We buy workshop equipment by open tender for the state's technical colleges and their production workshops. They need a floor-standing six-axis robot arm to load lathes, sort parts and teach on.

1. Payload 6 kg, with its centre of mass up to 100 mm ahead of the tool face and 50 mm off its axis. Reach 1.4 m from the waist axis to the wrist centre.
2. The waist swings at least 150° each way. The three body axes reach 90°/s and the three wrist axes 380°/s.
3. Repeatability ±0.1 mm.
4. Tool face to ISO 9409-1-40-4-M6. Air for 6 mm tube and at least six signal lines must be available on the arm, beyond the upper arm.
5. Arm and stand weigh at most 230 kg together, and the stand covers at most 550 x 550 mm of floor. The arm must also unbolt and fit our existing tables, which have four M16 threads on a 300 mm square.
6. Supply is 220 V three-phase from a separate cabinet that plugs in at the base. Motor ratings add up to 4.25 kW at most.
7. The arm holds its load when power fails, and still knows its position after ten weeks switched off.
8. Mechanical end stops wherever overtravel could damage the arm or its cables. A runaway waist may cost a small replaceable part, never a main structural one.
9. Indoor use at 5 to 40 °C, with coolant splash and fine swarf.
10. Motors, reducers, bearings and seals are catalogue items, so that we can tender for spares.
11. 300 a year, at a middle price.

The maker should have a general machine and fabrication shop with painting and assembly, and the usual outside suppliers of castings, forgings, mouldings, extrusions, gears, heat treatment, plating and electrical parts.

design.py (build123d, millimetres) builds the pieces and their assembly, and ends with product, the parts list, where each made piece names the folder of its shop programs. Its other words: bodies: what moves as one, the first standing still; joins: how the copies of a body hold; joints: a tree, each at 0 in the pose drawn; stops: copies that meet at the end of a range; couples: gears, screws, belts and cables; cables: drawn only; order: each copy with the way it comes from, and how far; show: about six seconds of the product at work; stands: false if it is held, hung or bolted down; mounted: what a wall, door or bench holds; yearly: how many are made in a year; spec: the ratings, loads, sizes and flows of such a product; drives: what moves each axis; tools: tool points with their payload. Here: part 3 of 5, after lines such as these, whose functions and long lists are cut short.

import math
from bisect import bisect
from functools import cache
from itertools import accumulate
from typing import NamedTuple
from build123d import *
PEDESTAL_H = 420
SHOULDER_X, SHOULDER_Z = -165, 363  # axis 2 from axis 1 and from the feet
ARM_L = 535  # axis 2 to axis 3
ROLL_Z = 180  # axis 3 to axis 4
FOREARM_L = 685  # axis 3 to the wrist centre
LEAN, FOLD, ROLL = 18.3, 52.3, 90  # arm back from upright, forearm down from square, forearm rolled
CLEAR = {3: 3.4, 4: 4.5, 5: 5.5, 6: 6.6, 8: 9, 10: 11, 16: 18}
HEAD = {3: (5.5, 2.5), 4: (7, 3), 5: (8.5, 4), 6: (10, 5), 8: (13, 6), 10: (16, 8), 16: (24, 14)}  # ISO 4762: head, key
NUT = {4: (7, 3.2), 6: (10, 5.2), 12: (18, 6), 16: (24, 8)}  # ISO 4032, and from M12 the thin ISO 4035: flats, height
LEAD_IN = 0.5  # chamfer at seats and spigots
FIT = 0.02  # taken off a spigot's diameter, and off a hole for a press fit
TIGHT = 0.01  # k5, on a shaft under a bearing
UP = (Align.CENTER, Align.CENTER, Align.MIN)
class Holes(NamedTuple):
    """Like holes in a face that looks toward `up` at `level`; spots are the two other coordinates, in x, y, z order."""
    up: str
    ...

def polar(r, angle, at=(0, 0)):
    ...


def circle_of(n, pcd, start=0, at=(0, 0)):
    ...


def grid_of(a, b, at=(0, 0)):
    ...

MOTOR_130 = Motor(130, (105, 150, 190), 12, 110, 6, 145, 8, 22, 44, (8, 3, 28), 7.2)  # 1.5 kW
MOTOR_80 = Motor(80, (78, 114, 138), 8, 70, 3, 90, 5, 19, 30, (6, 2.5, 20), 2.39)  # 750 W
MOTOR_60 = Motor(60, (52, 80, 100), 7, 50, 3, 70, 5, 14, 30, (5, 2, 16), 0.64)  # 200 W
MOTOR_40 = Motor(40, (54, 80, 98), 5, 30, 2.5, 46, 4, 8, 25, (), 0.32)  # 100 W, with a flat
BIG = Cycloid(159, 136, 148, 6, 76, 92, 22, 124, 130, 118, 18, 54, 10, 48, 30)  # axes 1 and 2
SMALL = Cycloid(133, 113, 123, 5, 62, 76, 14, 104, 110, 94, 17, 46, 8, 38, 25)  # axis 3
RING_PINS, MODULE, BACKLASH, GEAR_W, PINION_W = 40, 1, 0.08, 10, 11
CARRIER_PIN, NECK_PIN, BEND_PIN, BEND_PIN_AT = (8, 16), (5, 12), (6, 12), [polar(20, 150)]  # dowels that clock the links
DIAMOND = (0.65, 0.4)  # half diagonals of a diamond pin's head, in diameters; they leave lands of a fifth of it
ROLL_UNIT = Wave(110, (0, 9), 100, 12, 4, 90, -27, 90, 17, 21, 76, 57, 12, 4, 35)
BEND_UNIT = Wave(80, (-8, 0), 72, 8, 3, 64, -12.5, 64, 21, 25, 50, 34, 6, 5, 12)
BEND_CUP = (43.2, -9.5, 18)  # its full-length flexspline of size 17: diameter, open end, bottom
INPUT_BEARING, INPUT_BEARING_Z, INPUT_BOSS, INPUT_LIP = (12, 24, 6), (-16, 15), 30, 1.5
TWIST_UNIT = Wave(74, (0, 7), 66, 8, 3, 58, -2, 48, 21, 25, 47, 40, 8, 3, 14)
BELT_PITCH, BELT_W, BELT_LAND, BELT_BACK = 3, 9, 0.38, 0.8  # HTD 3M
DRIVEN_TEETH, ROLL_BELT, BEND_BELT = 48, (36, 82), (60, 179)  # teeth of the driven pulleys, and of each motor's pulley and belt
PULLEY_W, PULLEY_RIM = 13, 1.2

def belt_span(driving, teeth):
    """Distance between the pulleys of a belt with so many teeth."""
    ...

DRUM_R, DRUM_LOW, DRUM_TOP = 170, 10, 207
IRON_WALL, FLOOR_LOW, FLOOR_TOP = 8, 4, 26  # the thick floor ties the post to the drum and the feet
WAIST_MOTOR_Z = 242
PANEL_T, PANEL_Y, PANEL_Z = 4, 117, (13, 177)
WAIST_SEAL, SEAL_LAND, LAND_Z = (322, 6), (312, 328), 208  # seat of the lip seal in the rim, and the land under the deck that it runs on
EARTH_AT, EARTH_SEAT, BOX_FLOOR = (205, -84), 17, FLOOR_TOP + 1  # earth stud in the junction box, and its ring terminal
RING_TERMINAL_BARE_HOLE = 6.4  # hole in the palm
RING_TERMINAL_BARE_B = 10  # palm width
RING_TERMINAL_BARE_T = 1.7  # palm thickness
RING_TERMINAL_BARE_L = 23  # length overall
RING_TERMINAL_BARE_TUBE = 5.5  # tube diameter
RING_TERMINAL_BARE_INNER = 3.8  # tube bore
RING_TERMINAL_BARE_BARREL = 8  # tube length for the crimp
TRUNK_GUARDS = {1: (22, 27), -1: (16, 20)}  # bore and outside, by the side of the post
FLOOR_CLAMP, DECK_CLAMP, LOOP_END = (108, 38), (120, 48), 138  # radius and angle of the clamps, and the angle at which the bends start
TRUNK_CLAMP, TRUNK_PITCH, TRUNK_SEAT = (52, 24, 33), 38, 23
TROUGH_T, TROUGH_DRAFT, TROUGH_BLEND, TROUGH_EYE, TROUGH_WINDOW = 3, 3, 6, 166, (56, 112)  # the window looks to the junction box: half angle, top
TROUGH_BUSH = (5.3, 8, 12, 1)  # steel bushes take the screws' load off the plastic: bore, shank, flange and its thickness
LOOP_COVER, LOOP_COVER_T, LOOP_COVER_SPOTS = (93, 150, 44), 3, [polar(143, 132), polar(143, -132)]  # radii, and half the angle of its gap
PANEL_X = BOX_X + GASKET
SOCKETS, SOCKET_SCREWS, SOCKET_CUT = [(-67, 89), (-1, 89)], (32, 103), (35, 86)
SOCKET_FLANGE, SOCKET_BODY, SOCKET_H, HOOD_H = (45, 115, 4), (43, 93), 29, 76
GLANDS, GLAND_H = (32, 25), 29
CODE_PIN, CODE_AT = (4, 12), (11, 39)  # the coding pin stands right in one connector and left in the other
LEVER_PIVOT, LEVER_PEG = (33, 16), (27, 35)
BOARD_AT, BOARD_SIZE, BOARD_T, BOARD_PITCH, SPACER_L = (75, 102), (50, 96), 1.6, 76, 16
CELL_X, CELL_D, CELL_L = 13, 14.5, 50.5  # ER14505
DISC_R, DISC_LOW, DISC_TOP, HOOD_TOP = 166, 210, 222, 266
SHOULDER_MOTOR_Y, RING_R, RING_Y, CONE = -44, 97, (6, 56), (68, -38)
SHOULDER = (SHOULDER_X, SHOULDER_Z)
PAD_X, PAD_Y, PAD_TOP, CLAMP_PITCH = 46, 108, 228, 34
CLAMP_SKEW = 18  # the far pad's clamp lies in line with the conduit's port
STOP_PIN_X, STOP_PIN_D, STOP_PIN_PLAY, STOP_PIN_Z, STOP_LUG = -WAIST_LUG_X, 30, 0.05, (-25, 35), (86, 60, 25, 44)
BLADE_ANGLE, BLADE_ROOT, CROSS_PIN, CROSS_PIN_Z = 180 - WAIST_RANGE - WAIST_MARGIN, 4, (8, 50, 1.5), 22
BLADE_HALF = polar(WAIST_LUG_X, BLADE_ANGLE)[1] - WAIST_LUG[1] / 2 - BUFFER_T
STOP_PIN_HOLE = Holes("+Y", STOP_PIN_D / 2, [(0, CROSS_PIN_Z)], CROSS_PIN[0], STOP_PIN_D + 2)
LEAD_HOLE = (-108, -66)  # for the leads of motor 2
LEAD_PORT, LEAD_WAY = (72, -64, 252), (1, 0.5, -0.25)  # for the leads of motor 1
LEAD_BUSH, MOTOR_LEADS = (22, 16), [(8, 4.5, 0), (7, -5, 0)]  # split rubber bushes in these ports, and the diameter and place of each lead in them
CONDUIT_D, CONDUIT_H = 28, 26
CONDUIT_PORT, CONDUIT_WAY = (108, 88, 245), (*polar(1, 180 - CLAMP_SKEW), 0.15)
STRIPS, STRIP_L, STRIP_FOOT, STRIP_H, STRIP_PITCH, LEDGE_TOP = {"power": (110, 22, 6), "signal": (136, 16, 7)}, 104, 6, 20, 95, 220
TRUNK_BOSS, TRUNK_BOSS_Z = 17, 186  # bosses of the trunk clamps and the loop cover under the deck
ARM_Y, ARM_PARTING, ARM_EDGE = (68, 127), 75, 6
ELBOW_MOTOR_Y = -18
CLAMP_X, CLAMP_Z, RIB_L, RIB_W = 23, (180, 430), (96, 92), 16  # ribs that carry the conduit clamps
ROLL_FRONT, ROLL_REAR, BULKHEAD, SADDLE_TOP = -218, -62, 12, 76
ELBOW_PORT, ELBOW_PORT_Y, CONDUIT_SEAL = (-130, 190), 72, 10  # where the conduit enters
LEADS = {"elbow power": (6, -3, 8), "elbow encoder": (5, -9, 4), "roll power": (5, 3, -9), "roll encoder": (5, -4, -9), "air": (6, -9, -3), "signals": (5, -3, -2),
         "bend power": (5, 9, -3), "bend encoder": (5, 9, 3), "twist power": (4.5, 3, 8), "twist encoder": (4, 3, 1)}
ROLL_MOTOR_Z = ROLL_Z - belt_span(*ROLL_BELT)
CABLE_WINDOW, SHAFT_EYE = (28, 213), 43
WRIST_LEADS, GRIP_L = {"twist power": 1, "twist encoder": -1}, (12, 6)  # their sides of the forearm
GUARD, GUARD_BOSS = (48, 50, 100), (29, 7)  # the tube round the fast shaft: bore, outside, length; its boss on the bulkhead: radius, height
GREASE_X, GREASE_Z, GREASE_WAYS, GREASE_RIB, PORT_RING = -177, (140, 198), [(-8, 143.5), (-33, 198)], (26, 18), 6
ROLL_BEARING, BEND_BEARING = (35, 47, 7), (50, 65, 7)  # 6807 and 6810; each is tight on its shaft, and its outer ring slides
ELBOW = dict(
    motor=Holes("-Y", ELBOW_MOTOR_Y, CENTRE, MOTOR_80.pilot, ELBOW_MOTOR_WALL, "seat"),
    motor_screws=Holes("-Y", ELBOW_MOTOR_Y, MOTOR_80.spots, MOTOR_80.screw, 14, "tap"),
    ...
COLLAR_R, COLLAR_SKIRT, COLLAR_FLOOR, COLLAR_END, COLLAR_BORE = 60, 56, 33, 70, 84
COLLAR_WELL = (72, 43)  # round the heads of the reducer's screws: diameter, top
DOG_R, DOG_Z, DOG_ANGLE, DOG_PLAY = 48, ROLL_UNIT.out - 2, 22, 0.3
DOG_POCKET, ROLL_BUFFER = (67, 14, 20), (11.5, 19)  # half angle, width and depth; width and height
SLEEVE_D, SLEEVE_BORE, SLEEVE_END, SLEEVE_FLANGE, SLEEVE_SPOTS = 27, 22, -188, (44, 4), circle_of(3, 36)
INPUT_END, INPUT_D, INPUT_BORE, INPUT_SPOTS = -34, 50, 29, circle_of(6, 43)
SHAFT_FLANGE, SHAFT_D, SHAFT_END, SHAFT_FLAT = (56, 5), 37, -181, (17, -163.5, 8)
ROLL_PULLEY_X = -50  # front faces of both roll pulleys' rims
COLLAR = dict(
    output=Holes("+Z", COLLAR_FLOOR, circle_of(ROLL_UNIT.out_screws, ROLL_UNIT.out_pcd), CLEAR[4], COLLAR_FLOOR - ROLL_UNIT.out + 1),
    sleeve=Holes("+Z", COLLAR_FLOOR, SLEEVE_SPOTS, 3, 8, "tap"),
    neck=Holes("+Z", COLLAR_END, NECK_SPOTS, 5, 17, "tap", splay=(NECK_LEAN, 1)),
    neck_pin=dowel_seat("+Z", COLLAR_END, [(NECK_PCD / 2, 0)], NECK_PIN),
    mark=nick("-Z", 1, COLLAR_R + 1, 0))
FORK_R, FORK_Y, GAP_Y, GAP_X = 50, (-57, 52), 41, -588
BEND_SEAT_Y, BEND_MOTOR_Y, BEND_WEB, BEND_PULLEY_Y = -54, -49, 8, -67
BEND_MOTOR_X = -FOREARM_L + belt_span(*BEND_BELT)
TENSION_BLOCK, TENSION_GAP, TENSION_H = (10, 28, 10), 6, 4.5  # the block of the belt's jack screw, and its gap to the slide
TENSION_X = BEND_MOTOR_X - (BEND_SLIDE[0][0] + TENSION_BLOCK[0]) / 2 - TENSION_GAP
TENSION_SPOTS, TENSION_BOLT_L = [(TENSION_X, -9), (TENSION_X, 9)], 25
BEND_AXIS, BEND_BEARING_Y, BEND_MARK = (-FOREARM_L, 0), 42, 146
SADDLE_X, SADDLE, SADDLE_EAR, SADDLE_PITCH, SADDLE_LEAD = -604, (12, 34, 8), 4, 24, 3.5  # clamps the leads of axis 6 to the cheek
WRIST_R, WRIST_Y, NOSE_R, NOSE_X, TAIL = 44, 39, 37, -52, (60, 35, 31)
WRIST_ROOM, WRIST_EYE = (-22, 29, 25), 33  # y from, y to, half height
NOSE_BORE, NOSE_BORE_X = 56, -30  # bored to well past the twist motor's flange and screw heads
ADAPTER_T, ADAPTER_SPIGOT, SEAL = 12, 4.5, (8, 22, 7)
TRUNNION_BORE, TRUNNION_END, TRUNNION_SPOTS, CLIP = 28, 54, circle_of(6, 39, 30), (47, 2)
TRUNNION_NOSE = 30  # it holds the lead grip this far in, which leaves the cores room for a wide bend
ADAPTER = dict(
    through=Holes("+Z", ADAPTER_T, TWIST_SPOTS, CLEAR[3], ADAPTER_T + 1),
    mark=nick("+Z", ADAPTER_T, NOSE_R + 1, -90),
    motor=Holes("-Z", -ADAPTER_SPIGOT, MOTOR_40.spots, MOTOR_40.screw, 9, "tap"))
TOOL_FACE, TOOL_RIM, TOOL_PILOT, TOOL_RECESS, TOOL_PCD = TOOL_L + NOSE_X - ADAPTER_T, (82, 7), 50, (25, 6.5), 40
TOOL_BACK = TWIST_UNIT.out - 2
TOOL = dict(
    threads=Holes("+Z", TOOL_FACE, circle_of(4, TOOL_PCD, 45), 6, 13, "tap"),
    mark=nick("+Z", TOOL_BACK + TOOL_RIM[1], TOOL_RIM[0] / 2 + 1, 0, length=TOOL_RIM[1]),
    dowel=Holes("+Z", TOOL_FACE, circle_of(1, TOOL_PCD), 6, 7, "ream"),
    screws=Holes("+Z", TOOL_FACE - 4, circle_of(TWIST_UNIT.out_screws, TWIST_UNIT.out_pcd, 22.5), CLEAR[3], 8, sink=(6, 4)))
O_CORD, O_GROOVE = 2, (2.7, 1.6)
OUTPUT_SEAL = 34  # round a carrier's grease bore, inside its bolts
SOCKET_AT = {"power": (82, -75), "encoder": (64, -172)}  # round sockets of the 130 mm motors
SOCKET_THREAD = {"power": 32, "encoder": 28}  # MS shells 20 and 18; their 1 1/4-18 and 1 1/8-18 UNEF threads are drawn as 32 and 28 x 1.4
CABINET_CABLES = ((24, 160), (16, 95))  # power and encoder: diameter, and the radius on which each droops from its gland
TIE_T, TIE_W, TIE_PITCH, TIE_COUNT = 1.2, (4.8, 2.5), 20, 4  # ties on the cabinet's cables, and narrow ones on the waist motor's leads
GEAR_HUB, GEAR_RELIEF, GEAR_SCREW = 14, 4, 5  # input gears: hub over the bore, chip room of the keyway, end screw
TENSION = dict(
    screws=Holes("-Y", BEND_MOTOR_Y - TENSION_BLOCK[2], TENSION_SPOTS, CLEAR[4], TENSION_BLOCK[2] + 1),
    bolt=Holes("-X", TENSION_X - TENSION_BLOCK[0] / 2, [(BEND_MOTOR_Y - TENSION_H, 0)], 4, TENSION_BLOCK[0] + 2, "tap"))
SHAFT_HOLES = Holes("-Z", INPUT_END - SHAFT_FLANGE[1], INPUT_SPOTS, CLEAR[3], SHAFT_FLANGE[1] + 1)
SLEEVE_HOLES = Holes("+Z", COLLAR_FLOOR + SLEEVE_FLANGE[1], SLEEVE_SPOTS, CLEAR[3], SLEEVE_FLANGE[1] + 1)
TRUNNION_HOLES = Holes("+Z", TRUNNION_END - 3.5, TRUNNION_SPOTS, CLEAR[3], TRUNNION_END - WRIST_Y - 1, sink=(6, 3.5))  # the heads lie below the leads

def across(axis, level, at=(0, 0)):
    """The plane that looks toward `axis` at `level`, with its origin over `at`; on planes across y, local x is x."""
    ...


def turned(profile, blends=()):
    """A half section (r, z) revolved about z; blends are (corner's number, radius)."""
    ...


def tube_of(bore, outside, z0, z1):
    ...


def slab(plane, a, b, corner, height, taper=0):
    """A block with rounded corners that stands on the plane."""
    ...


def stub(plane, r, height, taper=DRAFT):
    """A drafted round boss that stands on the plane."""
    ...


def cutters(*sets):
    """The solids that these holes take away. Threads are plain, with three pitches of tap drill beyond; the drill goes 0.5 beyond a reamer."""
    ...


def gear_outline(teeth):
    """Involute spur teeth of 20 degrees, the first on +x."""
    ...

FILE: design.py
# ================================================================ block from bar
def make_tension_block():
    with BuildPart() as block:
        with Locations((TENSION_X, BEND_MOTOR_Y - TENSION_BLOCK[2] / 2, 0)):
            Box(TENSION_BLOCK[0], TENSION_BLOCK[2], TENSION_BLOCK[1])
        add(cutters(*TENSION.values()), mode=Mode.SUBTRACT)
    return block.part


# ================================================================ turned pieces
# Each is a pair of profiles (diameter, z) from its rear to its front: the outside and the bore.
def steps(*rows, lead=LEAD_IN, inside=False):
    """Profile of (diameter, from z, to z) rows, with every outer corner chamfered."""
    way, points = (1 if inside else -1), []
    for k, (d, z0, z1) in enumerate(rows):
        free = [not 0 <= j < len(rows) or way * (rows[j][0] - d) > 2 * lead for j in (k - 1, k + 1)]
        points += [(d + 2 * way * lead, z0), (d, z0 + lead)] if free[0] else [(d, z0)]
        points += [(d, z1 - lead), (d + 2 * way * lead, z1)] if free[1] else [(d, z1)]
    return points


def lathe_part(profiles, *holes):
    outside, bore = profiles
    with BuildPart() as part:
        add(turned([(d / 2, z) for d, z in outside + bore[::-1]]))
        if holes:
            add(cutters(*holes), mode=Mode.SUBTRACT)
    return part.part


def gear_profiles(c, m):
    start, shoulder, neck, tip = m.shaft_l - m.key[2] - 4, m.shaft_l + 3, MODULE * (c.pinion - 3), MODULE * (c.pinion + 2)
    outside = steps((m.shaft + GEAR_HUB, start, shoulder), lead=0.3) + [(neck, shoulder), (neck, c.start - PINION_W), (tip, c.start - PINION_W), (tip, c.start - 0.3), (tip - 0.6, c.start)]
    return outside, steps((m.shaft, start, m.shaft_l), inside=True)[:2] + [(m.shaft, m.shaft_l), (CLEAR[GEAR_SCREW], m.shaft_l), (CLEAR[GEAR_SCREW], c.start)]


def keyway_reach(m):
    return m.shaft / 2 + m.key[1] + 0.3


def input_gear(c, m):
    """Pinion on a keyed hub (DIN 6885), drawn onto the motor's shaft by an end screw."""
    width, reach = m.key[0], keyway_reach(m)
    with BuildPart() as gear:
        add(lathe_part(gear_profiles(c, m)))
        with BuildSketch(Plane.XY.offset(c.start - PINION_W)):
            Circle(c.pinion * MODULE)
            add(gear_outline(c.pinion), mode=Mode.SUBTRACT)
        extrude(amount=PINION_W, mode=Mode.SUBTRACT)
        add(tube_of(m.shaft - 2, 2 * reach + 2, m.shaft_l - GEAR_RELIEF, m.shaft_l), mode=Mode.SUBTRACT)
        Box(reach, width, m.shaft_l - 1, align=(Align.MIN, Align.CENTER, Align.MIN), mode=Mode.SUBTRACT)
    return gear.part


def make_main_input_gear():
    return input_gear(BIG, MOTOR_130)


def make_elbow_input_gear():
    return input_gear(SMALL, MOTOR_80)


SHAFT_SHOULDER = ROLL_FRONT - ROLL_REAR + BULKHEAD
SHAFT_SEAT = SHAFT_SHOULDER - ROLL_BEARING[2] + LEAD_IN
COLLAR_PROFILES = (steps((2 * COLLAR_R, 1, COLLAR_END), lead=0.8),
                   steps((2 * COLLAR_SKIRT, 1, ROLL_UNIT.out - 2), (ROLL_UNIT.out_d, ROLL_UNIT.out - 2, ROLL_UNIT.out), (SLEEVE_D, ROLL_UNIT.out, COLLAR_FLOOR),
                         (COLLAR_WELL[0], COLLAR_FLOOR, COLLAR_WELL[1]), (COLLAR_BORE, COLLAR_WELL[1], COLLAR_END), inside=True))
STOP_PIN_PROFILE = [(STOP_PIN_D - STOP_PIN_PLAY, STOP_PIN_Z[0]), *steps((STOP_PIN_D - STOP_PIN_PLAY, *STOP_PIN_Z), lead=1)[2:]]
SHAFT_PROFILES = (steps((ROLL_BEARING[0] - FIT, SHAFT_END, SHAFT_SEAT - 1), (ROLL_BEARING[0] + TIGHT, SHAFT_SEAT, SHAFT_SHOULDER),
                        (SHAFT_D, SHAFT_SHOULDER, SHAFT_HOLES.level), (SHAFT_FLANGE[0], SHAFT_HOLES.level, INPUT_END + 2), lead=0.4),
                  steps((INPUT_BORE, SHAFT_END, INPUT_END), (INPUT_D, INPUT_END, INPUT_END + 2), inside=True))
SLEEVE_PROFILES = (steps((SLEEVE_D - 0.1, SLEEVE_END, COLLAR_FLOOR), (SLEEVE_FLANGE[0], COLLAR_FLOOR, SLEEVE_HOLES.level)),
                   steps((SLEEVE_BORE, SLEEVE_END, SLEEVE_HOLES.level), inside=True))
CLIP_Y, CLIP_GROOVE = BEND_BEARING_Y + BEND_BEARING[2], 2.15
TRUNNION_PROFILES = (steps((WRIST_EYE - 0.5, TRUNNION_NOSE, WRIST_Y - 1.8), (BEND_BEARING[0] - FIT, WRIST_Y - 1.8, WRIST_Y), (BEND_BEARING[0] + 4, WRIST_Y, BEND_BEARING_Y),
                           (BEND_BEARING[0] + TIGHT, BEND_BEARING_Y, TRUNNION_END)),
                     steps((TRUNNION_BORE, TRUNNION_NOSE, TRUNNION_END), inside=True, lead=1))
ADAPTER_PROFILES = (steps((NOSE_BORE - FIT, -ADAPTER_SPIGOT, 0), (2 * NOSE_R, 0, ADAPTER_T)),
                    steps((MOTOR_40.pilot, -ADAPTER_SPIGOT, 0), (SEAL[1], 0, SEAL[2]), (16, SEAL[2], ADAPTER_T - 2.2), (TWIST_UNIT.back_d, ADAPTER_T - 2.2, ADAPTER_T), inside=True))
TOOL_PROFILES = (steps((TOOL_RIM[0], TOOL_BACK, TOOL_BACK + TOOL_RIM[1]), (TOOL_PILOT, TOOL_BACK + TOOL_RIM[1], TOOL_FACE), lead=0.8),
                 steps((TWIST_UNIT.out_d, TOOL_BACK, TWIST_UNIT.out), (16, TWIST_UNIT.out, TOOL_FACE - TOOL_RECESS[1]), (TOOL_RECESS[0], TOOL_FACE - TOOL_RECESS[1], TOOL_FACE), inside=True))


def make_roll_collar():
    half, width, depth = DOG_POCKET
    with BuildPart() as collar:
        add(lathe_part(COLLAR_PROFILES, *COLLAR.values()))
        with BuildSketch(Plane.XY.offset(DOG_Z)):  # pocket of the dog and its buffers
            with BuildLine(mode=Mode.PRIVATE):
                arc = CenterArc((0, 0), DOG_R, -half, 2 * half)
            SlotArc(arc, width)
        extrude(amount=depth, mode=Mode.SUBTRACT)
    return collar.part


def make_waist_stop_pin():
    with BuildPart() as pin:
        add(lathe_part((STOP_PIN_PROFILE, [(0, z) for z in STOP_PIN_Z]), STOP_PIN_HOLE))
        flank = slab(across("+Y", -STOP_PIN_D, (BLADE_HALF + STOP_PIN_D, -STOP_PIN_D)), 2 * STOP_PIN_D, 2 * STOP_PIN_D, BLADE_ROOT, 2 * STOP_PIN_D)
        add([Rot(0, 0, s * (90 - BLADE_ANGLE)) * flank for s in (1, -1)], mode=Mode.SUBTRACT)
    return pin.part


def make_roll_shaft():
    flat, z, width = SHAFT_FLAT
    with BuildPart() as shaft:
        add(lathe_part(SHAFT_PROFILES, SHAFT_HOLES))
        with Locations((flat, 0, z)):  # flat for the pulley's set screw
            Box(5, 20, width, align=(Align.MIN, Align.CENTER, Align.CENTER), mode=Mode.SUBTRACT)
    return shaft.part


def make_shaft_guard():
    bore, outside, length = GUARD
    with BuildPart() as guard:
        with BuildSketch():
            Circle(outside / 2)
            Circle(bore / 2, mode=Mode.SUBTRACT)
        extrude(amount=length)
    return guard.part


def make_cable_sleeve():
    return lathe_part(SLEEVE_PROFILES, SLEEVE_HOLES)


def make_trunnion():
    with BuildPart() as trunnion:
        add(lathe_part(TRUNNION_PROFILES, TRUNNION_HOLES))
        add(tube_of(CLIP[0], 60, CLIP_Y, CLIP_Y + CLIP_GROOVE), mode=Mode.SUBTRACT)  # groove for a DIN 471 ring
    return trunnion.part


def make_twist_adapter():
    return lathe_part(ADAPTER_PROFILES, *ADAPTER.values())


def make_tool_flange():
    return lathe_part(TOOL_PROFILES, *TOOL.values())


# ================================================================ bought: servo motors
def o_groove(d, z, width=O_GROOVE[0]):
    """Groove for an O-ring in a face that looks to +z."""
    return tube_of(d - width, d + width, z - O_GROOVE[1], z + 1)


def rotor_solid(m, gap=0):
    """Shaft, magnet core, brake disc and code disc; with `gap`, the room that they turn in."""
    frame, brake, encoder = m.ends
    r, stub_r, g = m.shaft / 2 + gap / 10, m.shaft / 4 + gap, gap
    rows = [(r, m.shaft_l, -0.2 * frame + g), (0.26 * m.size + g, -0.2 * frame + g, -0.8 * frame - g), (r, -0.8 * frame - g, -frame - 8 + g),
            (0.3 * m.size + g, -frame - 8 + g, -frame - 11 - g), (stub_r, -frame - 11 - g, -brake - 6 + g), (0.2 * m.size + g, -brake - 6 + g, -brake - 8 - g)]
    return turned([(0, m.shaft_l), *(p for radius, z0, z1 in rows for p in ((radius, z0), (radius, z1))), (0, rows[-1][2])])


def motor_outline(m):
    """Square housing with its corners fluted for the flange screws."""
    with BuildSketch() as outline:
        Rectangle(*[m.size - 4 * (m is MOTOR_130)] * 2)
        Rectangle(*[m.pcd - 5.7] * 2, rotation=45, mode=Mode.INTERSECT)
        with Locations(*circle_of(4, m.pcd, 45)):
            Circle(HEAD[m.screw][0] / 2 + 1, mode=Mode.SUBTRACT)
    return outline.sketch


def lead_socket(m, z):
    """A small motor's keyed plug in its socket."""
    return slab(across("+X", m.size / 2 - 5, (0, z)), 14 if m is MOTOR_40 else 20, 14, 2, 10 if m is MOTOR_40 else 13)


def round_socket(which, width):
    """The socket on its block, and the heads of its four screws."""
    (x, z), d = SOCKET_AT[which], SOCKET_THREAD[which]
    heads = [stub(across("+X", x, at), 2.5, 1.8, 25) for at in grid_of(d - 2, d - 2, (0, z))]
    return [slab(across("+X", 30, (0, z)), width, d + 6, 3, x - 30), stub(across("+X", x, (0, z)), d / 2, 12, 0), *heads]


def motor_stator(m):
    with BuildPart() as frame:
        with BuildSketch():
            Rectangle(m.size, m.size)
            Circle(m.pcd / 2 + (10 if m is MOTOR_130 else m.screw * 1.1 - 0.9 * (m is MOTOR_40)), mode=Mode.INTERSECT)
            with Locations(*m.spots):
                Circle(CLEAR[m.screw] / 2, mode=Mode.SUBTRACT)
        extrude(amount=-m.flange)
        extrude(Pos(0, 0, -m.flange) * motor_outline(m), amount=m.ends[0] - m.flange, dir=(0, 0, -1))
        add(turned([(0, 0), ((r := (m.pilot - FIT) / 2), 0), (r, m.pilot_h - LEAD_IN), (r - LEAD_IN, m.pilot_h), (0, m.pilot_h)]))
        add(round_socket("power", 40) if m is MOTOR_130 else lead_socket(m, 12 - m.ends[0]))
        if m is MOTOR_130:
            add(o_groove(m.pilot + 7, 0) & Pos(0, 0, -5) * Solid.make_cylinder(m.size, 5), mode=Mode.SUBTRACT)
        add(rotor_solid(m, 0.5), mode=Mode.SUBTRACT)
    return frame.part


def motor_brake(m):
    frame, brake, _ = m.ends
    with BuildPart() as case:
        extrude(Pos(0, 0, -frame) * motor_outline(m), amount=brake - frame - 8 * (m is MOTOR_130), dir=(0, 0, -1))
        if m is MOTOR_130:
            add(turned([(0, 8 - brake), (60, 8 - brake), (60, -brake), (0, -brake)], [(2, 2)]))
            add(slab(across("+X", 50, (0, -frame - 18)), 40, 36, 3, 28))  # terminal box
            for at in circle_of(4, 130, 57):  # heads of the tie screws
                add(stub(across("-Z", 8 - brake, at), 3.5, 4, 0))
            for at in circle_of(4, 106, 57):  # and of the encoder cap's
                add(stub(across("-Z", -brake, at), 2.8, 2.2, 20))
        add(rotor_solid(m, 0.5), mode=Mode.SUBTRACT)
    return case.part


def motor_encoder(m):
    _, brake, end = m.ends
    r = 47 if m is MOTOR_130 else m.size / 2 - 2
    with BuildPart() as cap:
        add(turned([(0, -brake), (r, -brake), (r - 1, -end), (0, -end)], [(2, 3)]))
        add(round_socket("encoder", 44) if m is MOTOR_130 else lead_socket(m, -(brake + end) / 2))
        add(rotor_solid(m, 0.5), mode=Mode.SUBTRACT)
    return cap.part


def motor_rotor(m):
    with BuildPart() as rotor:
        add(rotor_solid(m))
        chamfer(rotor.edges().group_by(Axis.Z)[-1], LEAD_IN)
        if m.key:
            width, height, length = m.key
            with BuildSketch(across("+X", 0, (0, m.shaft_l - 2 - length / 2))):
                SlotOverall(length, width - FIT, rotation=90)
            extrude(amount=m.shaft / 2 + height)
        else:
            with Locations((m.shaft / 2 - 0.5, 0, m.shaft_l)):
                Box(2, m.shaft, 12, align=(Align.MIN, Align.CENTER, Align.MAX), mode=Mode.SUBTRACT)
        if m.size >= 80:
            with Locations((0, 0, m.shaft_l)):
                Hole(GEAR_SCREW / 2, 14)
    return rotor.part


def motor_plug(which):
    """Angled round plug: coupling nut, elbow, cable clamp and boot. It leaves along z and turns to +x."""
    r = SOCKET_THREAD[which] / 2
    with BuildPart() as plug:
        add(turned([(r, 2), (r + 3, 2), (r + 3, 17), (15, 18), (15, 28), (17, 29), (17, 40), (14.5, 41), (14.5, 44), (0, 44), (0, 13), (r, 13)]))
        with BuildSketch(Plane.XY.offset(44)):
            Circle(14.5)
        revolve(axis=Axis((16, 0, 44), (0, 1, 0)), revolution_arc=90)
        add(across("+X", 16, (0, 60)).location * turned([(0, 0), (14.5, 0), (14.5, 3), (17, 4), (17, 16), (14, 17), (14, 22), (9.5, 23), (8.5, 62), (0, 62)]))
        add(slab(across("+X", 34, (0, 60)), 42, 14, 3, 7))
    return plug.part


# ================================================================ bought: reducers
def cycloid_case(c):
    """Pin housing with the seats of both main bearings."""
    r, bore, mid = (c.body - FIT) / 2, c.out_d / 2 + 0.1, (c.start + c.top) / 2
    with BuildPart() as case:
        add(turned([(bore, c.start), (r - 1, c.start), (r, c.start + 1), (r, c.seat), (c.od / 2, c.seat), (c.od / 2, c.seat + c.flange), (r - 0.5, c.seat + c.flange),
                    (r - 0.5, c.top), (bore, c.top), (bore, mid + 10.1), (bore + 4, mid + 10.1), (bore + 4, mid - 10.1), (bore, mid - 10.1)]))
        add(tube_of(c.body - 2 * O_GROOVE[1], c.od, c.seat - 8 - O_GROOVE[0] / 2, c.seat - 8 + O_GROOVE[0] / 2), mode=Mode.SUBTRACT)
        add(cutters(Holes("+Z", c.seat + c.flange, c.spots, CLEAR[c.screw], c.flange)), mode=Mode.SUBTRACT)
    return case.part


def crank_spots(c):
    return circle_of(3, MODULE * (c.pinion + c.wheel))


def cycloid_carrier(c):
    """Output carrier, with the two cycloid discs drawn as its collar."""
    r, mid = (c.out_d - FIT) / 2, (c.start + c.top) / 2
    with BuildPart() as carrier:
        add(turned([(13, c.start), (r, c.start), (r, mid - 10), (r + 4, mid - 10), (r + 4, mid + 10), (r, mid + 10), (r, c.out - LEAD_IN), (r - LEAD_IN, c.out), (13, c.out)]))
        add(o_groove(OUTPUT_SEAL, c.out), mode=Mode.SUBTRACT)
        add(cutters(Holes("+Z", c.out, c.bolts, c.bolt, 20), Holes("+Z", c.out, c.pin, CARRIER_PIN[0] + FIT, 10, "seat")), mode=Mode.SUBTRACT)
        add([Pos(*at) * crank_shaft(c, 0.05) for at in crank_spots(c)], mode=Mode.SUBTRACT)
    return carrier.part


def crank_shaft(c, gap=0):
    mid, g = (c.start + c.top) / 2, gap
    return turned([(0, c.start - 2), (6 + g, c.start - 2), (6 + g, mid - 10 - g), (9 + g, mid - 10 - g), (9 + g, mid + 10 + g), (6 + g, mid + 10 + g), (6 + g, c.top + g), (0, c.top + g)])


def cycloid_crank(c):
    """Crank with its spur gear; the eccentrics are drawn as one collar."""
    with BuildPart() as crank:
        extrude(Pos(0, 0, c.start - 1) * gear_outline(c.wheel), amount=GEAR_W, dir=(0, 0, -1))
        add(crank_shaft(c))
    return crank.part


def wave_rows(w):
    """Radius of the flexspline cup, and heights of its open end and of the cam's top."""
    if w is BEND_UNIT:
        return BEND_CUP[0] / 2, BEND_CUP[1], BEND_CUP[1] + 8
    return w.out_d / 2 - 1, w.back + 4, w.back + (22 if w is ROLL_UNIT else 11)


def wave_housing(w):
    cup, low, _ = wave_rows(w)
    (f0, f1), r, bore, rear = w.flange, (w.body - FIT) / 2, w.out_d / 2 + 0.1, (w.back_d - FIT) / 2
    back = [(rear - LEAD_IN, w.back), (rear, w.back + LEAD_IN), (rear, f0)] if w.back < f0 else []
    with BuildPart() as housing:
        add(turned([(w.hub / 2 + 0.05, w.back), *back, (w.od / 2, f0), (w.od / 2, f1), (r, f1), (r, w.top - LEAD_IN), (r - LEAD_IN, w.top), (bore, w.top), (bore, w.top - 2.9),
                    (bore + 3, w.top - 2.9), (bore + 3, w.top - 8.1), (cup + 0.1, w.top - 8.1), (cup + 0.1, low - 0.5), (w.hub / 2 + 0.05, low - 0.5)]))
        add(cutters(wave_holes(w)), mode=Mode.SUBTRACT)
        if w is ROLL_UNIT:
            add(cutters(Holes("-Z", w.back, [(z - ROLL_Z, y) for y, z in GREASE_WAYS], ELBOW["ways"].d, 6)), mode=Mode.SUBTRACT)
        if w is BEND_UNIT:
            z = INPUT_BEARING_Z[0]
            add(tube_of(INPUT_BEARING[1] - 2 * INPUT_LIP, INPUT_BOSS, z - INPUT_LIP, w.back))
            add(tube_of(0, INPUT_BEARING[1], z, low), mode=Mode.SUBTRACT)
    return housing.part


def wave_holes(w):
    """Flange holes, from the side that the screws come from; the bend unit sinks their heads."""
    spots = circle_of(w.screws, w.pcd, 180 / w.screws)
    if w is BEND_UNIT:
        return Holes("-Z", w.flange[0] + 4, spots, CLEAR[w.screw], 4, sink=(6, 4))
    return Holes("+Z", w.flange[1], spots, CLEAR[w.screw], w.flange[1])


def wave_threads(w):
    return Holes("+Z", w.out, circle_of(w.out_screws, w.out_pcd, 22.5 * (w is TWIST_UNIT)), w.out_screw, 6.5 if w is BEND_UNIT else 8)

def wave_output(w):
    """Flexspline cup on the inner ring of the crossed roller bearing."""
    cup, low, cam = wave_rows(w)
    r, eye = (w.out_d - FIT) / 2, (w.hub / 2 + 0.5) * (w is ROLL_UNIT)
    bottom = BEND_CUP[2] if w is BEND_UNIT else cam + 1
    with BuildPart() as output:
        add(turned([(eye, bottom), (cup - 0.8, bottom), (cup - 0.8, low), (cup, low), (cup, w.top - 8), (r + 3, w.top - 8), (r + 3, w.top - 3), (r, w.top - 3),
                    (r, w.out - LEAD_IN), (r - LEAD_IN, w.out), (eye, w.out)]))
        add(cutters(wave_threads(w)), mode=Mode.SUBTRACT)
        if w is BEND_UNIT:
            add(cutters(Holes("+Z", w.out, [(x, -z) for x, z in BEND_PIN_AT], BEND_PIN[0] + FIT, 6.5, "seat")), mode=Mode.SUBTRACT)
            (_, seat, width), z = INPUT_BEARING, INPUT_BEARING_Z[1]
            add(tube_of(seat, INPUT_BOSS, z, bottom))
            add([tube_of(0, seat, z, z + width), tube_of(0, seat - 2 * INPUT_LIP, z, z + width + 1)], mode=Mode.SUBTRACT)
    return output.part


def wave_generator(w):
    """The cam with its thin bearing, on a hollow shaft, a keyed shaft or a hub."""
    cup, low, cam = wave_rows(w)
    with BuildPart() as generator:
        add(stub(Plane.XY.offset(low), cup - 0.9, cam - low, 0))
        if w is ROLL_UNIT:
            add([stub(Plane.XY.offset(INPUT_END), w.hub / 2, w.out - 1 - INPUT_END, 0), stub(Plane.XY.offset(INPUT_END), (INPUT_D - FIT) / 2, w.back - 0.5 - INPUT_END, 0)])
            Hole(INPUT_BORE / 2)
            add(cutters(Holes("-Z", INPUT_END, INPUT_SPOTS, 3, 6)), mode=Mode.SUBTRACT)
        elif w is BEND_UNIT:
            end = BEND_PULLEY_Y - PULLEY_W - BEND_SEAT_Y
            (rear, front), width = INPUT_BEARING_Z, INPUT_BEARING[2]
            add([tube_of(0, w.hub, end, front + width), tube_of(0, w.hub + 2 * INPUT_LIP, rear + width, front)])
            with BuildSketch(across("+X", 0, (0, end + 4.5))):
                SlotOverall(8, 4 - FIT, rotation=90)
            extrude(amount=w.hub / 2 + 1.5)
        else:
            add(stub(Plane.XY.offset(w.back), w.hub / 2, low - w.back, 0))
            with BuildSketch(Plane.XY.offset(w.back)):
                Circle((MOTOR_40.shaft + FIT) / 2)  # slides onto the motor's flat
                with Locations((MOTOR_40.shaft / 2 - 0.5, 0)):
                    Rectangle(2, 8, align=(Align.MIN, Align.CENTER), mode=Mode.SUBTRACT)
            extrude(amount=20, mode=Mode.SUBTRACT)
    return generator.part


# ================================================================ bought: belts, bearings, seals
def pitch_radius(teeth):
    return teeth * BELT_PITCH / (2 * math.pi)


def pulley(teeth, bore, hub, key, screw, recess=()):
    """HTD 3M pulley from z = 0 up; a driven one has no outer flange, so that the belt slides on. hub is (diameter, length) below it, key (width, depth) on +x, screw (z, angle)."""
    r = pitch_radius(teeth) - BELT_LAND
    with BuildPart() as wheel:
        with BuildSketch(Plane.XY.offset(PULLEY_RIM)):
            Circle(r)
            with PolarLocations(r, teeth):
                Polygon((0.3, 1.25), (-0.7, 0.9), (-1.28, 0.45), (-1.28, -0.45), (-0.7, -0.9), (0.3, -1.25), align=None, mode=Mode.SUBTRACT)
        extrude(amount=PULLEY_W - PULLEY_RIM)
        add([stub(Plane.XY.offset(z), r + 2, PULLEY_RIM, 0) for z in ((0, PULLEY_W - PULLEY_RIM) if teeth != DRIVEN_TEETH else (0,))])
        if hub:
            add([stub(across("-Z", 0), hub[0] / 2, min(hub[1], 9), 0), stub(across("-Z", 0), bore / 2 + 2, hub[1], 0)])
        Hole(bore / 2)
        if recess:
            Cylinder(recess[0] / 2, recess[1], align=UP, mode=Mode.SUBTRACT)
        if key:
            Box(bore / 2 + key[1], key[0], 80, align=(Align.MIN, Align.CENTER, Align.CENTER), mode=Mode.SUBTRACT)
        add(Rot(0, 0, screw[1]) * stub(across("+X", 0, (0, screw[0])), 2, 40, 0), mode=Mode.SUBTRACT)
    return wheel.part


MOTOR_PULLEY, BEND_MOTOR_PULLEY = ((driving, MOTOR_60.shaft, (26, 7), (5, 2.3), (-3.5, 90)) for driving, _ in (ROLL_BELT, BEND_BELT))
ROLL_PULLEY = (DRIVEN_TEETH, ROLL_BEARING[0], (48, ROLL_PULLEY_X - ROLL_REAR + BULKHEAD - ROLL_BEARING[2]), (), (-4.5, 0))
BEND_PULLEY = (DRIVEN_TEETH, BEND_UNIT.hub, (), (4, 1.8), (9, 90), (INPUT_BOSS + 2, 5))  # its recess goes over the boss of the input bearing


def belt_layout(driving, teeth):
    """Radii of both pulleys, their distance, the slant of the runs, and a run's length."""
    r1, r2, span = pitch_radius(driving), pitch_radius(DRIVEN_TEETH), belt_span(driving, teeth)
    slant = math.asin((r1 - r2) / span)
    return r1, r2, span, slant, span * math.cos(slant)


def belt(driving, teeth):
    """Endless toothed belt round the motor's pulley at the origin and the driven one on +x."""
    r1, r2, span, a, run = belt_layout(driving, teeth)

    def point(s, h):
        if s < run:
            return (r1 + h) * math.sin(a) + s * math.cos(a), (r1 + h) * math.cos(a) - s * math.sin(a)
        if (s := s - run) < r2 * (math.pi - 2 * a):
            return polar(r2 + h, 90 - math.degrees(a + s / r2), (span, 0))
        if (s := s - r2 * (math.pi - 2 * a)) < run:
            return span + (r2 + h) * math.sin(a) - s * math.cos(a), -(r2 + h) * math.cos(a) - s * math.sin(a)
        return polar(r1 + h, math.degrees(a - (s - run) / r1) - 90)

    tooth = [(-1.1, -BELT_LAND), (-0.45, -1.5), (0.45, -1.5), (1.1, -BELT_LAND)]
    top1, top2 = point(0, BELT_BACK), point(run, BELT_BACK)
    with BuildPart() as loop:
        with BuildSketch():
            with BuildLine():
                Line(top1, top2)
                ThreePointArc(top2, (span + r2 + BELT_BACK, 0), (top2[0], -top2[1]))
                Line((top2[0], -top2[1]), (top1[0], -top1[1]))
                ThreePointArc((top1[0], -top1[1]), (-r1 - BELT_BACK, 0), top1)
            make_face()
            Polygon(*[point((k + 0.5) * BELT_PITCH + u, h) for k in range(teeth) for u, h in tooth][::-1], align=None, mode=Mode.SUBTRACT)
        extrude(amount=BELT_W / 2, both=True)
    return loop.part


def bearing_ring(size, outer):
    """One ring of a thin ball bearing; the row of balls is drawn as the inner ring's ridge."""
    d, big, width = size
    mid, g = (d + big) / 4, 0.05 * outer
    race = [(mid - 0.9 + 1.8 * outer, 0), (mid - 0.9 + 1.8 * outer, 2 - g), (mid + 1.7 + g, 2 - g), (mid + 1.7 + g, width - 2 + g), (mid - 0.9 + 1.8 * outer, width - 2 + g), (mid - 0.9 + 1.8 * outer, width)]
    r = big / 2 if outer else d / 2
    return turned([(r, 0), *race, (r, width)])


def make_circlip():  # DIN 471, 50 x 2
    with BuildPart() as clip:
        with BuildSketch():
            with Locations((1, 0)):
                Circle(CLIP[0] / 2 + 3.8)
            Circle(CLIP[0] / 2, mode=Mode.SUBTRACT)
            with Locations((-CLIP[0] / 2, 0)):
                Rectangle(12, 4, mode=Mode.SUBTRACT)
        extrude(amount=CLIP[1])
    return clip.part


def make_shaft_seal():  # its open side and lip look to -z, and are fitted toward the grease
    d, big, width = SEAL
    return turned([(big / 2, 0), (big / 2, width), (d / 2 + 1, width), (d / 2, width - 3), (d / 2 + 1, width - 4), (d / 2 + 2, width - 2), (big / 2 - 1.5, width - 2), (big / 2 - 1.5, 0)])


def make_waist_seal():
    """Lip seal strip, bonded to a ring; its lip presses 0.4 on the turret's land."""
    r, tip = WAIST_SEAL[0] / 2 - FIT, LAND_Z - DRUM_TOP + WAIST_SEAL[1] + 0.4
    return turned([(r - 6, 0), (r, 0), (r, 3.5), (r - 4.5, 3.5), (r - 1, tip - 0.8), (r - 1.8, tip), (r - 6, 4)])


def lead_bush(d, length, leads):
    """A split rubber bush with a hole for each lead: diameter, x, y."""
    with BuildPart() as bush:
        Cylinder(d / 2, length, align=UP)
        for bore, *at in leads:
            with Locations(tuple(at)):
                Hole(bore / 2)
    return bush.part


def lead_grip(d, length, leads):
    return lead_bush(d + 0.3, length, leads)


def o_ring(d):
    with BuildPart() as ring:
        Torus(d / 2, O_CORD / 2)
    return ring.part


# ================================================================ bought: fasteners and fittings
def hexagon(plane, flats, height):
    with BuildPart() as part:
        with BuildSketch(plane):
            RegularPolygon(flats / 2, 6, major_radius=False)
        extrude(amount=height)
    return part.part


@cache
def screw(size):
    """"M4x12" is an ISO 4762 cap screw, "B4x8" an ISO 7380 button head, "P3x10" the same painted with its panel; the head bears on z = 0."""
    d, length = (int(v) for v in size[1:].split("x"))
    head, key = HEAD[d]
    top = [(head / 2, 0), (head / 2, 0.9 * d), (head / 2 - 0.1 * d, d)]
    if size[0] in "BP":
        top, key = [(0.95 * d, 0), (0.95 * d, 0.08 * d), (0.8 * d, 0.3 * d), (0.4 * d, 0.55 * d)], {3: 2, 4: 2.5, 5: 3, 6: 4}[d]
    height = top[-1][1]
    with BuildPart() as part:
        add(turned([(0, -length), (0.39 * d, -length), (d / 2, 0.12 * d - length), (d / 2, 0), *top, (0, height)]))
        add(hexagon(Plane.XY.offset(height), key, -0.55 * height), mode=Mode.SUBTRACT)
    return part.part


def make_set_screw():  # ISO 4026 M4x6
    with BuildPart() as part:
        add(turned([(0, -6), (1.5, -6), (2, -5.5), (2, 0), (0, 0)]))
        add(hexagon(Plane.XY, 2, -2), mode=Mode.SUBTRACT)
    return part.part


def make_tension_bolt():  # ISO 4017 M4
    with BuildPart() as part:
        add([turned([(0, -TENSION_BOLT_L), (1.6, -TENSION_BOLT_L), (2, 0.5 - TENSION_BOLT_L), (2, 0), (0, 0)]), hexagon(Plane.XY, 7, 2.8)])
    return part.part


def nut(d):
    with BuildPart() as part:
        add(hexagon(Plane.XY, *NUT[d]))
        Hole(d / 2)
    return part.part


def dowel(d, length):
    return turned([(0, 0), (0.4 * d, 0), (d / 2, 0.1 * d), (d / 2, length - 0.1 * d), (0.4 * d, length), (0, length)])


def diamond_pin(d, length, head):
    """Its head is relieved along x, toward the round dowel or the pilot, so that it takes up the error in their distance."""
    long, short = DIAMOND
    with BuildPart() as pin:
        add(dowel(d, length))
        with BuildSketch(Plane.XY.offset(length)):
            Circle(d)
            Polygon((0, -long * d), (short * d, 0), (0, long * d), (-short * d, 0), align=None, mode=Mode.SUBTRACT)
        extrude(amount=-head, mode=Mode.SUBTRACT)
    return pin.part


def make_grease_plug():  # DIN 908 M8x1
    with BuildPart() as part:
        add(turned([(0, -8), (3.5, -8), (4, -7.5), (4, 0), (6, 0), (6, 3), (0, 3)]))
        add(hexagon(Plane.XY.offset(3), 4, -4), mode=Mode.SUBTRACT)
    return part.part


def make_eye_bolt():  # DIN 580 M10
    with BuildPart() as bolt:
        add(turned([(0, -17), (4, -17), (5, -16), (5, 0), (12.5, 0), (12.5, 3.6), (3, 8), (0, 8)]))
        with Locations(Location((0, 0, 22.5), (90, 0, 0))):
            Torus(17.5, 5)
    return bolt.part


def make_board_spacer():
    with BuildPart() as spacer:
        add(hexagon(Plane.XY, 5.5, SPACER_L))
        Hole(1.5)
    return spacer.part


def make_cell_holder():
    with BuildPart() as holder:
        Box(17, CELL_L + 7, 12, align=UP)
        with Locations(Location((0, 0, 9), (90, 0, 0))):
            Cylinder(CELL_D / 2, CELL_L, mode=Mode.SUBTRACT)
    return holder.part


def make_cell():
    with BuildPart() as cell:
        with Locations(Location((0, 0, 9), (90, 0, 0))):
            Cylinder(CELL_D / 2, CELL_L)
    return cell.part


def plug_strip(which):
    """A carrier with a row of sockets, each with its keyed plug."""
    _, width, count = STRIPS[which]
    pitch = (STRIP_PITCH - 8) / count
    with BuildPart() as strip:
        Box(width, STRIP_L, STRIP_FOOT, align=UP)
        with GridLocations(1, pitch, 1, count):
            Box(width - 3, pitch - 1, STRIP_H, align=UP)
            with Locations((width / 2 - 1, 0)):
                Box(2, 3, STRIP_H - 4, align=UP)
        with GridLocations(1, STRIP_PITCH, 1, 2):
            Hole(CLEAR[4] / 2)
    return strip.part


def make_lead_saddle():
    length, width, height = SADDLE
    with BuildPart() as saddle:
        Box(length, width, SADDLE_EAR, align=UP)
        Box(length, SADDLE_PITCH - 9, height, align=UP)
        with GridLocations(1, SADDLE_PITCH, 1, 2):
            Hole(CLEAR[4] / 2)
        for lead, s in zip(WRIST_LEADS, (-1, 1)):
            with Locations(Location((0, s * SADDLE_LEAD, height / 2), (0, 90, 0))):
                Hole(LEADS[lead][0] / 2)
    return saddle.part


def make_air_fitting():
    with BuildPart() as fitting:
        add([turned([(0, -18), (4.5, -18), (4.5, -12), (6, -12), (6, 0), (8, 0), (8, 11), (7, 12), (0, 12)]), hexagon(Plane.XY, 19, 6)])
        Hole(3)
    return fitting.part


def make_signal_socket():
    with BuildPart() as socket:
        add(turned([(0, -12), (8, -12), (8, 0), (10.5, 0), (10.5, 3), (8, 3), (8, 14), (0, 14)]))
    return socket.part


def make_socket_cap():
    return turned([(8, 4), (11.5, 4), (11.5, 22), (0, 22), (0, 15), (8, 15)], [(2, 2)])


def make_conduit_clamp():  # a rib in its ring lies in a groove of the conduit; both are drawn smooth
    with BuildPart() as clamp:
        with BuildSketch(Plane.XZ):
            with Locations((0, CONDUIT_H / 2)):
                Rectangle(CLAMP_PITCH + 16, CONDUIT_H)
            with Locations((0, CONDUIT_H)):
                Circle(CONDUIT_D / 2 + 7)
                Circle(CONDUIT_D / 2 + 0.5, mode=Mode.SUBTRACT)
        extrude(amount=11, both=True)
        add(cutters(Holes("+Z", 5, [(-CLAMP_PITCH / 2, 0), (CLAMP_PITCH / 2, 0)], CLEAR[6], 5, sink=(11, 50))), mode=Mode.SUBTRACT)
    return clamp.part


def trunk_clamp(s):  # two shells that two screws draw onto the guard's end, and behind it onto a rubber wrap round the trunk; drawn as one block
    (bore, outside), (_, length, height) = TRUNK_GUARDS[s], TRUNK_CLAMP
    with BuildPart() as clamp:
        Box(*TRUNK_CLAMP, align=UP)
        add(cutters(Holes("+Z", TRUNK_SEAT, circle_of(2, TRUNK_PITCH), CLEAR[6], TRUNK_SEAT, sink=(11, height - TRUNK_SEAT)),
                    Holes("+Y" if s > 0 else "-Y", 0, [(0, height / 2)], bore, length, sink=(outside, length))), mode=Mode.SUBTRACT)
    return clamp.part


def make_trough_bush():
    bore, shank, flange, thick = TROUGH_BUSH
    with BuildPart() as bush:
        add([tube_of(bore, shank, -TROUGH_T, 0), tube_of(bore, flange, 0, thick)])
    return bush.part


def make_cross_pin():  # ISO 8752, as fitted
    d, length, wall = CROSS_PIN
    with BuildPart() as pin:
        add(lathe_part((steps((d, -length / 2, length / 2)), [(d - 2 * wall, z) for z in (-length / 2, length / 2)])))
        Box(d, 1, length, align=(Align.MIN, Align.CENTER, Align.CENTER), mode=Mode.SUBTRACT)
    return pin.part


def cable_tie(d, width):
    """Closed round a cable, with its tail cut off."""
    with BuildPart() as tie:
        Cylinder(d / 2 + TIE_T, width)
        with Locations((0, -d / 2 - width / 2)):
            Box(1.6 * width, width, 1.6 * width)
        Hole(d / 2)
    return tie.part


def make_ring_terminal_bare_lug():
    end = RING_TERMINAL_BARE_L - RING_TERMINAL_BARE_B / 2
    with BuildPart() as lug:
        with BuildSketch():
            Circle(RING_TERMINAL_BARE_B / 2)
            with Locations((RING_TERMINAL_BARE_B / 4, 0)):
                Rectangle(RING_TERMINAL_BARE_B / 2 + 0.2, RING_TERMINAL_BARE_B)
            Circle(RING_TERMINAL_BARE_HOLE / 2, mode=Mode.SUBTRACT)
        extrude(amount=RING_TERMINAL_BARE_T)
        with BuildSketch(Plane.YZ.offset(RING_TERMINAL_BARE_B / 2)):  # the flat palm opens into the tube
            with Locations((0, RING_TERMINAL_BARE_T / 2)):
                RectangleRounded(RING_TERMINAL_BARE_B, RING_TERMINAL_BARE_T, 0.2 * RING_TERMINAL_BARE_T)
        with BuildSketch(Plane.YZ.offset(end - RING_TERMINAL_BARE_BARREL)):
            with Locations((0, RING_TERMINAL_BARE_TUBE / 2)):
                RectangleRounded(RING_TERMINAL_BARE_TUBE, RING_TERMINAL_BARE_TUBE, RING_TERMINAL_BARE_TUBE / 2 - 0.02)  # as good as round
        loft()
        with BuildSketch(Plane.YZ.offset(end - RING_TERMINAL_BARE_BARREL)):
            with Locations((0, RING_TERMINAL_BARE_TUBE / 2)):
                Circle(RING_TERMINAL_BARE_TUBE / 2)
        extrude(amount=RING_TERMINAL_BARE_BARREL)
        with BuildSketch(Plane.YZ.offset(end)):
            with Locations((0, RING_TERMINAL_BARE_TUBE / 2)):
                Circle(RING_TERMINAL_BARE_INNER / 2)
        extrude(amount=-RING_TERMINAL_BARE_BARREL, mode=Mode.SUBTRACT)
        with Locations((end - RING_TERMINAL_BARE_BARREL + 1.3, 0, RING_TERMINAL_BARE_TUBE)):
            Cylinder(0.8, RING_TERMINAL_BARE_TUBE, mode=Mode.SUBTRACT)  # to see that the wire is home
    return lug.part


def make_conduit_fitting():
    with BuildPart() as fitting:
        add([turned([(0, -12), (16, -12), (16, 0), (19, 0), (19, 26), (0, 26)]), hexagon(Plane.XY, 41, 7)])
        add([tube_of(0, CONDUIT_D + 0.5, z0, z1) for z0, z1 in ((-12, 0), (CONDUIT_SEAL, 26))], mode=Mode.SUBTRACT)
        for d, x, z in LEADS.values():
            with Locations((x, -z)):
                Hole(d / 2 + 0.1)
    return fitting.part


def make_connector_housing():
    with BuildPart() as housing:
        add([slab(Plane.XY, *SOCKET_FLANGE[:2], 5, SOCKET_FLANGE[2]), slab(Plane.XY, *SOCKET_BODY, 4, SOCKET_H)])
        add(slab(Plane.XY, *SOCKET_CUT, 2, SOCKET_H), mode=Mode.SUBTRACT)
        add(cutters(Holes("+Z", SOCKET_FLANGE[2], grid_of(*SOCKET_SCREWS), CLEAR[4], SOCKET_FLANGE[2])), mode=Mode.SUBTRACT)
    return housing.part


def connector_insert(code):
    """The mated pair of inserts, with the coding pin."""
    with BuildPart() as insert:
        add([slab(Plane.XY.offset(-14), SOCKET_CUT[0] - 1, 70, 2, SOCKET_H + 30), slab(Plane.XY.offset(SOCKET_H - 6), *SOCKET_CUT, 2, 4)])
        with Locations((code * CODE_AT[0], CODE_AT[1], SOCKET_H - 2)):
            Cylinder(CODE_PIN[0] / 2, CODE_PIN[1], align=UP)
    return insert.part


def make_connector_lever():
    half = SOCKET_BODY[0] / 2
    with BuildPart() as lever:
        for x in (half, -half - 1.5):
            with BuildSketch(Plane.YZ.offset(x)) as cheek:
                Polygon((26, 12), (36, 9), (46, 20), (56, 34), (52, 42), (40, 48), (22, 48), (20, 41), (33, 37), (34, 26), align=None)
                fillet(cheek.vertices(), 2.5)
            extrude(amount=1.5)
        with Locations(Location((0, 52, 36), (0, 90, 0))):
            Cylinder(3, 2 * half + 1)
        add([stub(across(way, s * (half + 1.5), LEVER_PIVOT), 3.5, 1.5, 20) for way, s in (("+X", 1), ("-X", -1))])  # heads of the pivots
    return lever.part


def connector_hood(thread, code):
    a, b = SOCKET_BODY
    with BuildPart() as hood:
        for inset, mode in ((0, Mode.ADD), (3, Mode.SUBTRACT)):
            for z, length in ((SOCKET_H, b), (SOCKET_H + 22, b), (SOCKET_H + HOOD_H - 3 * inset, b - 24)):
                with BuildSketch(Plane.XY.offset(z)):
                    RectangleRounded(a - 2 * inset, length - 2 * inset, 4 - inset)
            loft(ruled=True, mode=mode)
        Hole(thread / 2)
        add([stub(across(way, s * a / 2, (t * LEVER_PEG[0], LEVER_PEG[1])), 3, 4, 0) for way, s in (("+X", 1), ("-X", -1)) for t in (1, -1)])  # pegs for the levers
        with Locations(*[(0, s * (b / 2 - 6), SOCKET_H + 2) for s in (1, -1)]):  # coding bars; only its own connector's pin finds a hole
            Box(a - 4, 9, 6, align=UP)
        add(cutters(Holes("-Z", SOCKET_H + 2, [(code * CODE_AT[0], CODE_AT[1])], CLEAR[CODE_PIN[0]], 6)), mode=Mode.SUBTRACT)
    return hood.part


def gland(thread):
    r = thread / 2
    with BuildPart() as part:
        add([turned([(0, -8), (r, -8), (r, 0), (r + 0.5, 0), (r + 0.5, 22), (r + 1.5, 22), (r - 2.5, GLAND_H), (0, GLAND_H)]), hexagon(Plane.XY, thread + 4, 5), hexagon(Plane.XY.offset(12), thread + 4, 10)])
        Hole(r - 4)
    return part.part


GROUND = Pos(0, 0, PEDESTAL_H)
UPPER = GROUND * Pos(SHOULDER_X, 0, SHOULDER_Z) * Rot(0, LEAN, 0)
HEAD_FRAME = UPPER * Pos(0, 0, ARM_L) * Rot(0, -FOLD, 0)
FORE = HEAD_FRAME * Pos(0, 0, ROLL_Z) * Rot(ROLL, 0, 0)
HAND = FORE * Pos(-FOREARM_L, 0, 0)
FORWARD_Z = Rot(0, -90, 0)  # z toward the tool
# cycloidal joints: reducer, motor, frames of case and carrier (z from the motor's face), and their bodies
CYCLOIDS = {
    "waist": (BIG, MOTOR_130, GROUND * across("-Z", WAIST_MOTOR_Z).location, GROUND * across("-Z", WAIST_MOTOR_Z).location, "turret", "base"),
    "shoulder": (BIG, MOTOR_130, GROUND * across("+Y", SHOULDER_MOTOR_Y, SHOULDER).location, UPPER * across("+Y", SHOULDER_MOTOR_Y).location, "turret", "upper arm"),
    "elbow": (SMALL, MOTOR_80, HEAD_FRAME * across("+Y", ELBOW_MOTOR_Y).location * Rot(0, 0, -90), UPPER * across("+Y", ELBOW_MOTOR_Y, (0, ARM_L)).location, "elbow", "upper arm")}
MAIN_CASES, MAIN_CARRIERS = ([CYCLOIDS[j][k] for j in ("waist", "shoulder")] for k in (2, 3))
ELBOW_CASE, ELBOW_CARRIER = CYCLOIDS["elbow"][2:4]
ROLL_FIXED, ROLL_OUT = HEAD_FRAME * Pos(ROLL_FRONT, 0, ROLL_Z) * FORWARD_Z, FORE * Pos(ROLL_FRONT, 0, 0) * FORWARD_Z
BEND_SEAT = HAND * across("+Y", BEND_SEAT_Y).location
BEND_SIDE = HAND * across("+Y", 0).location
NOSE = HAND * Pos(NOSE_X, 0, 0) * FORWARD_Z
TWIST_SEAT = NOSE * Pos(0, 0, ADAPTER_T)
TWIST_MOTOR = NOSE * Pos(0, 0, -ADAPTER_SPIGOT) * Rot(0, 0, 90)
# the roll motor's sockets look to the service window
BELT_MOTORS = [HEAD_FRAME * across("+X", ROLL_REAR, (0, ROLL_MOTOR_Z)).location * Rot(0, 0, 180), FORE * across("-Y", BEND_MOTOR_Y, (BEND_MOTOR_X, 0)).location]
BELT_RISE = [ROLL_PULLEY_X - ROLL_REAR, BEND_MOTOR_Y - BEND_PULLEY_Y]  # from the motor's face to the pulleys
BELT_FRAMES = [motor * Rot(0, 0, turn) * Pos(0, 0, rise) for motor, turn, rise in zip(BELT_MOTORS, (-90, 180), BELT_RISE)]


def pulley_places(frame, driving, teeth):
    """Both pulleys, turned so that their grooves take the belt's teeth."""
    _, r2, span, slant, run = belt_layout(driving, teeth)
    tangent = 90 - math.degrees(slant)
    return frame * Rot(0, 0, tangent + 180 / driving), frame * Pos(span, 0, 0) * Rot(0, 0, tangent - math.degrees((BELT_PITCH / 2 - run) % BELT_PITCH / r2))


DRIVING, DRIVEN = zip(pulley_places(BELT_FRAMES[0], *ROLL_BELT), pulley_places(BELT_FRAMES[1], *BEND_BELT))
ROLL_INPUT = DRIVEN[0] * Pos(0, 0, ROLL_FRONT - ROLL_PULLEY_X) * Rot(180, 0, 0)
BEND_INPUT = DRIVEN[1] * Pos(0, 0, BEND_PULLEY_Y - BEND_SEAT_Y) * Rot(180, 0, 0)
SET_SCREWS = [place * Rot(0, 0, size[4][1]) * across("+X", r + 6, (0, size[4][0])).location for place, size, r in (
    (DRIVING[0], MOTOR_PULLEY, MOTOR_60.shaft / 2), (DRIVING[1], BEND_MOTOR_PULLEY, MOTOR_60.shaft / 2), (DRIVEN[0], ROLL_PULLEY, SHAFT_FLAT[0]), (DRIVEN[1], BEND_PULLEY, BEND_UNIT.hub / 2))]


def crank_places(c, carrier):
    """The three cranks stand in phase; all mesh with the pinion, as the teeth of both gears add up to a multiple of three."""
    return [carrier * Pos(*at) * Rot(0, 0, 180 + 180 / c.wheel) for at in crank_spots(c)]


def plug_place(motor, which, turn):
    return motor * across("+X", SOCKET_AT[which][0], (0, SOCKET_AT[which][1])).location * Rot(0, 0, turn)


def placed(frame, holes, lift=0):
    return [frame * place * Pos(0, 0, lift) for place in holes.places()]


def clamp_screws(frame):
    return [frame * Pos(k * CLAMP_PITCH / 2, 0, 5) for k in (-1, 1)]


PLUGS = [plug_place(MAIN_CASES[0], "power", 8), plug_place(MAIN_CASES[0], "encoder", 62), plug_place(MAIN_CASES[1], "power", -12), plug_place(MAIN_CASES[1], "encoder", 0)]
CONNECTORS = [GROUND * across("+X", PANEL_X + PANEL_T, at).location for at in SOCKETS]
GLAND_PLACES = [c * Pos(0, 0, SOCKET_H + HOOD_H) for c in CONNECTORS]
BOARD = GROUND * across("-X", PANEL_X - SPACER_L, BOARD_AT).location
CELLS = [BOARD * Pos(x, 0, BOARD_T) for x in (-CELL_X, CELL_X)]
CLAMPS = [GROUND * Pos(PAD_X, PAD_Y, PAD_TOP) * Rot(0, 0, 90 - CLAMP_SKEW), *(UPPER * across("+Y", ARM_Y[1], (CLAMP_X, z)).location for z in CLAMP_Z)]
TRUNK_CLAMPS = {s: [GROUND * Rot(0, 0, s * angle) * Pos(r, 0, z) * Rot(0, turn, 0) for (r, angle), z, turn in ((FLOOR_CLAMP, FLOOR_TOP, 0), (DECK_CLAMP, TRUNK_BOSS_Z - LOOP_COVER_T, 180))]
                for s in (1, -1)}
CABLE_TIES = [[place * Pos(0, -droop, GLAND_H) * Rot(math.degrees(k * TIE_PITCH / droop), 0, 0) * Pos(0, droop, 0) * Rot(0, 0, -120) for k in range(1, TIE_COUNT + 1)]
              for place, (_, droop) in zip(GLAND_PLACES, CABINET_CABLES)]
LEAD_TIES = [GROUND * Plane((30, -104 + dy, 297 - 1.5 * dy), (0, 1, 0), (-1, 0, -0.2)).location for _, dy, _ in MOTOR_LEADS]
EARTH = GROUND * Pos(*EARTH_AT, BOX_FLOOR)
EARTH_LUG = EARTH * Pos(0, 0, NUT[6][1]) * Rot(0, 0, 120)
LEAD_BUSHES = [GROUND * Plane(LEAD_PORT, (-LEAD_WAY[1], LEAD_WAY[0], 0), LEAD_WAY).offset(-3).location, GROUND * Pos(*LEAD_HOLE, DISC_LOW + 3)]

CONDUIT_BUSH = GROUND * Plane(CONDUIT_PORT, (*polar(1, 90 - CLAMP_SKEW), 0), CONDUIT_WAY).offset(-10).location
ROLL_SCREWS = placed(ROLL_FIXED, wave_holes(ROLL_UNIT))
ROLL_STOP = ROLL_FIXED * Pos(0, 0, ROLL_UNIT.flange[1]) * Rot(0, 0, 180)
ROLL_GRIPS = [HEAD_FRAME * across("+X", ROLL_REAR - BULKHEAD, CABLE_WINDOW).location, ROLL_OUT * Pos(0, 0, SLEEVE_HOLES.level - GRIP_L[0])]
ROLL_BUFFERS = [ROLL_OUT * Pos(0, 0, DOG_Z + DOG_POCKET[2] - ROLL_BUFFER[1] / 2) * Rot(turn, 0, DOG_POCKET[0]) for turn in (0, 180)]
WRIST_GRIP = BEND_SIDE * Pos(0, 0, TRUNNION_NOSE)
INPUT_BEARINGS = [BEND_SEAT * Pos(0, 0, z) for z in INPUT_BEARING_Z]
LEAD_SADDLE = FORE * across("+Y", FORK_Y[1], (SADDLE_X, 0)).location
SIDE_GASKETS = [FORE * across(way, y).location for way, y in zip(("-Y", "+Y"), FORK_Y)]
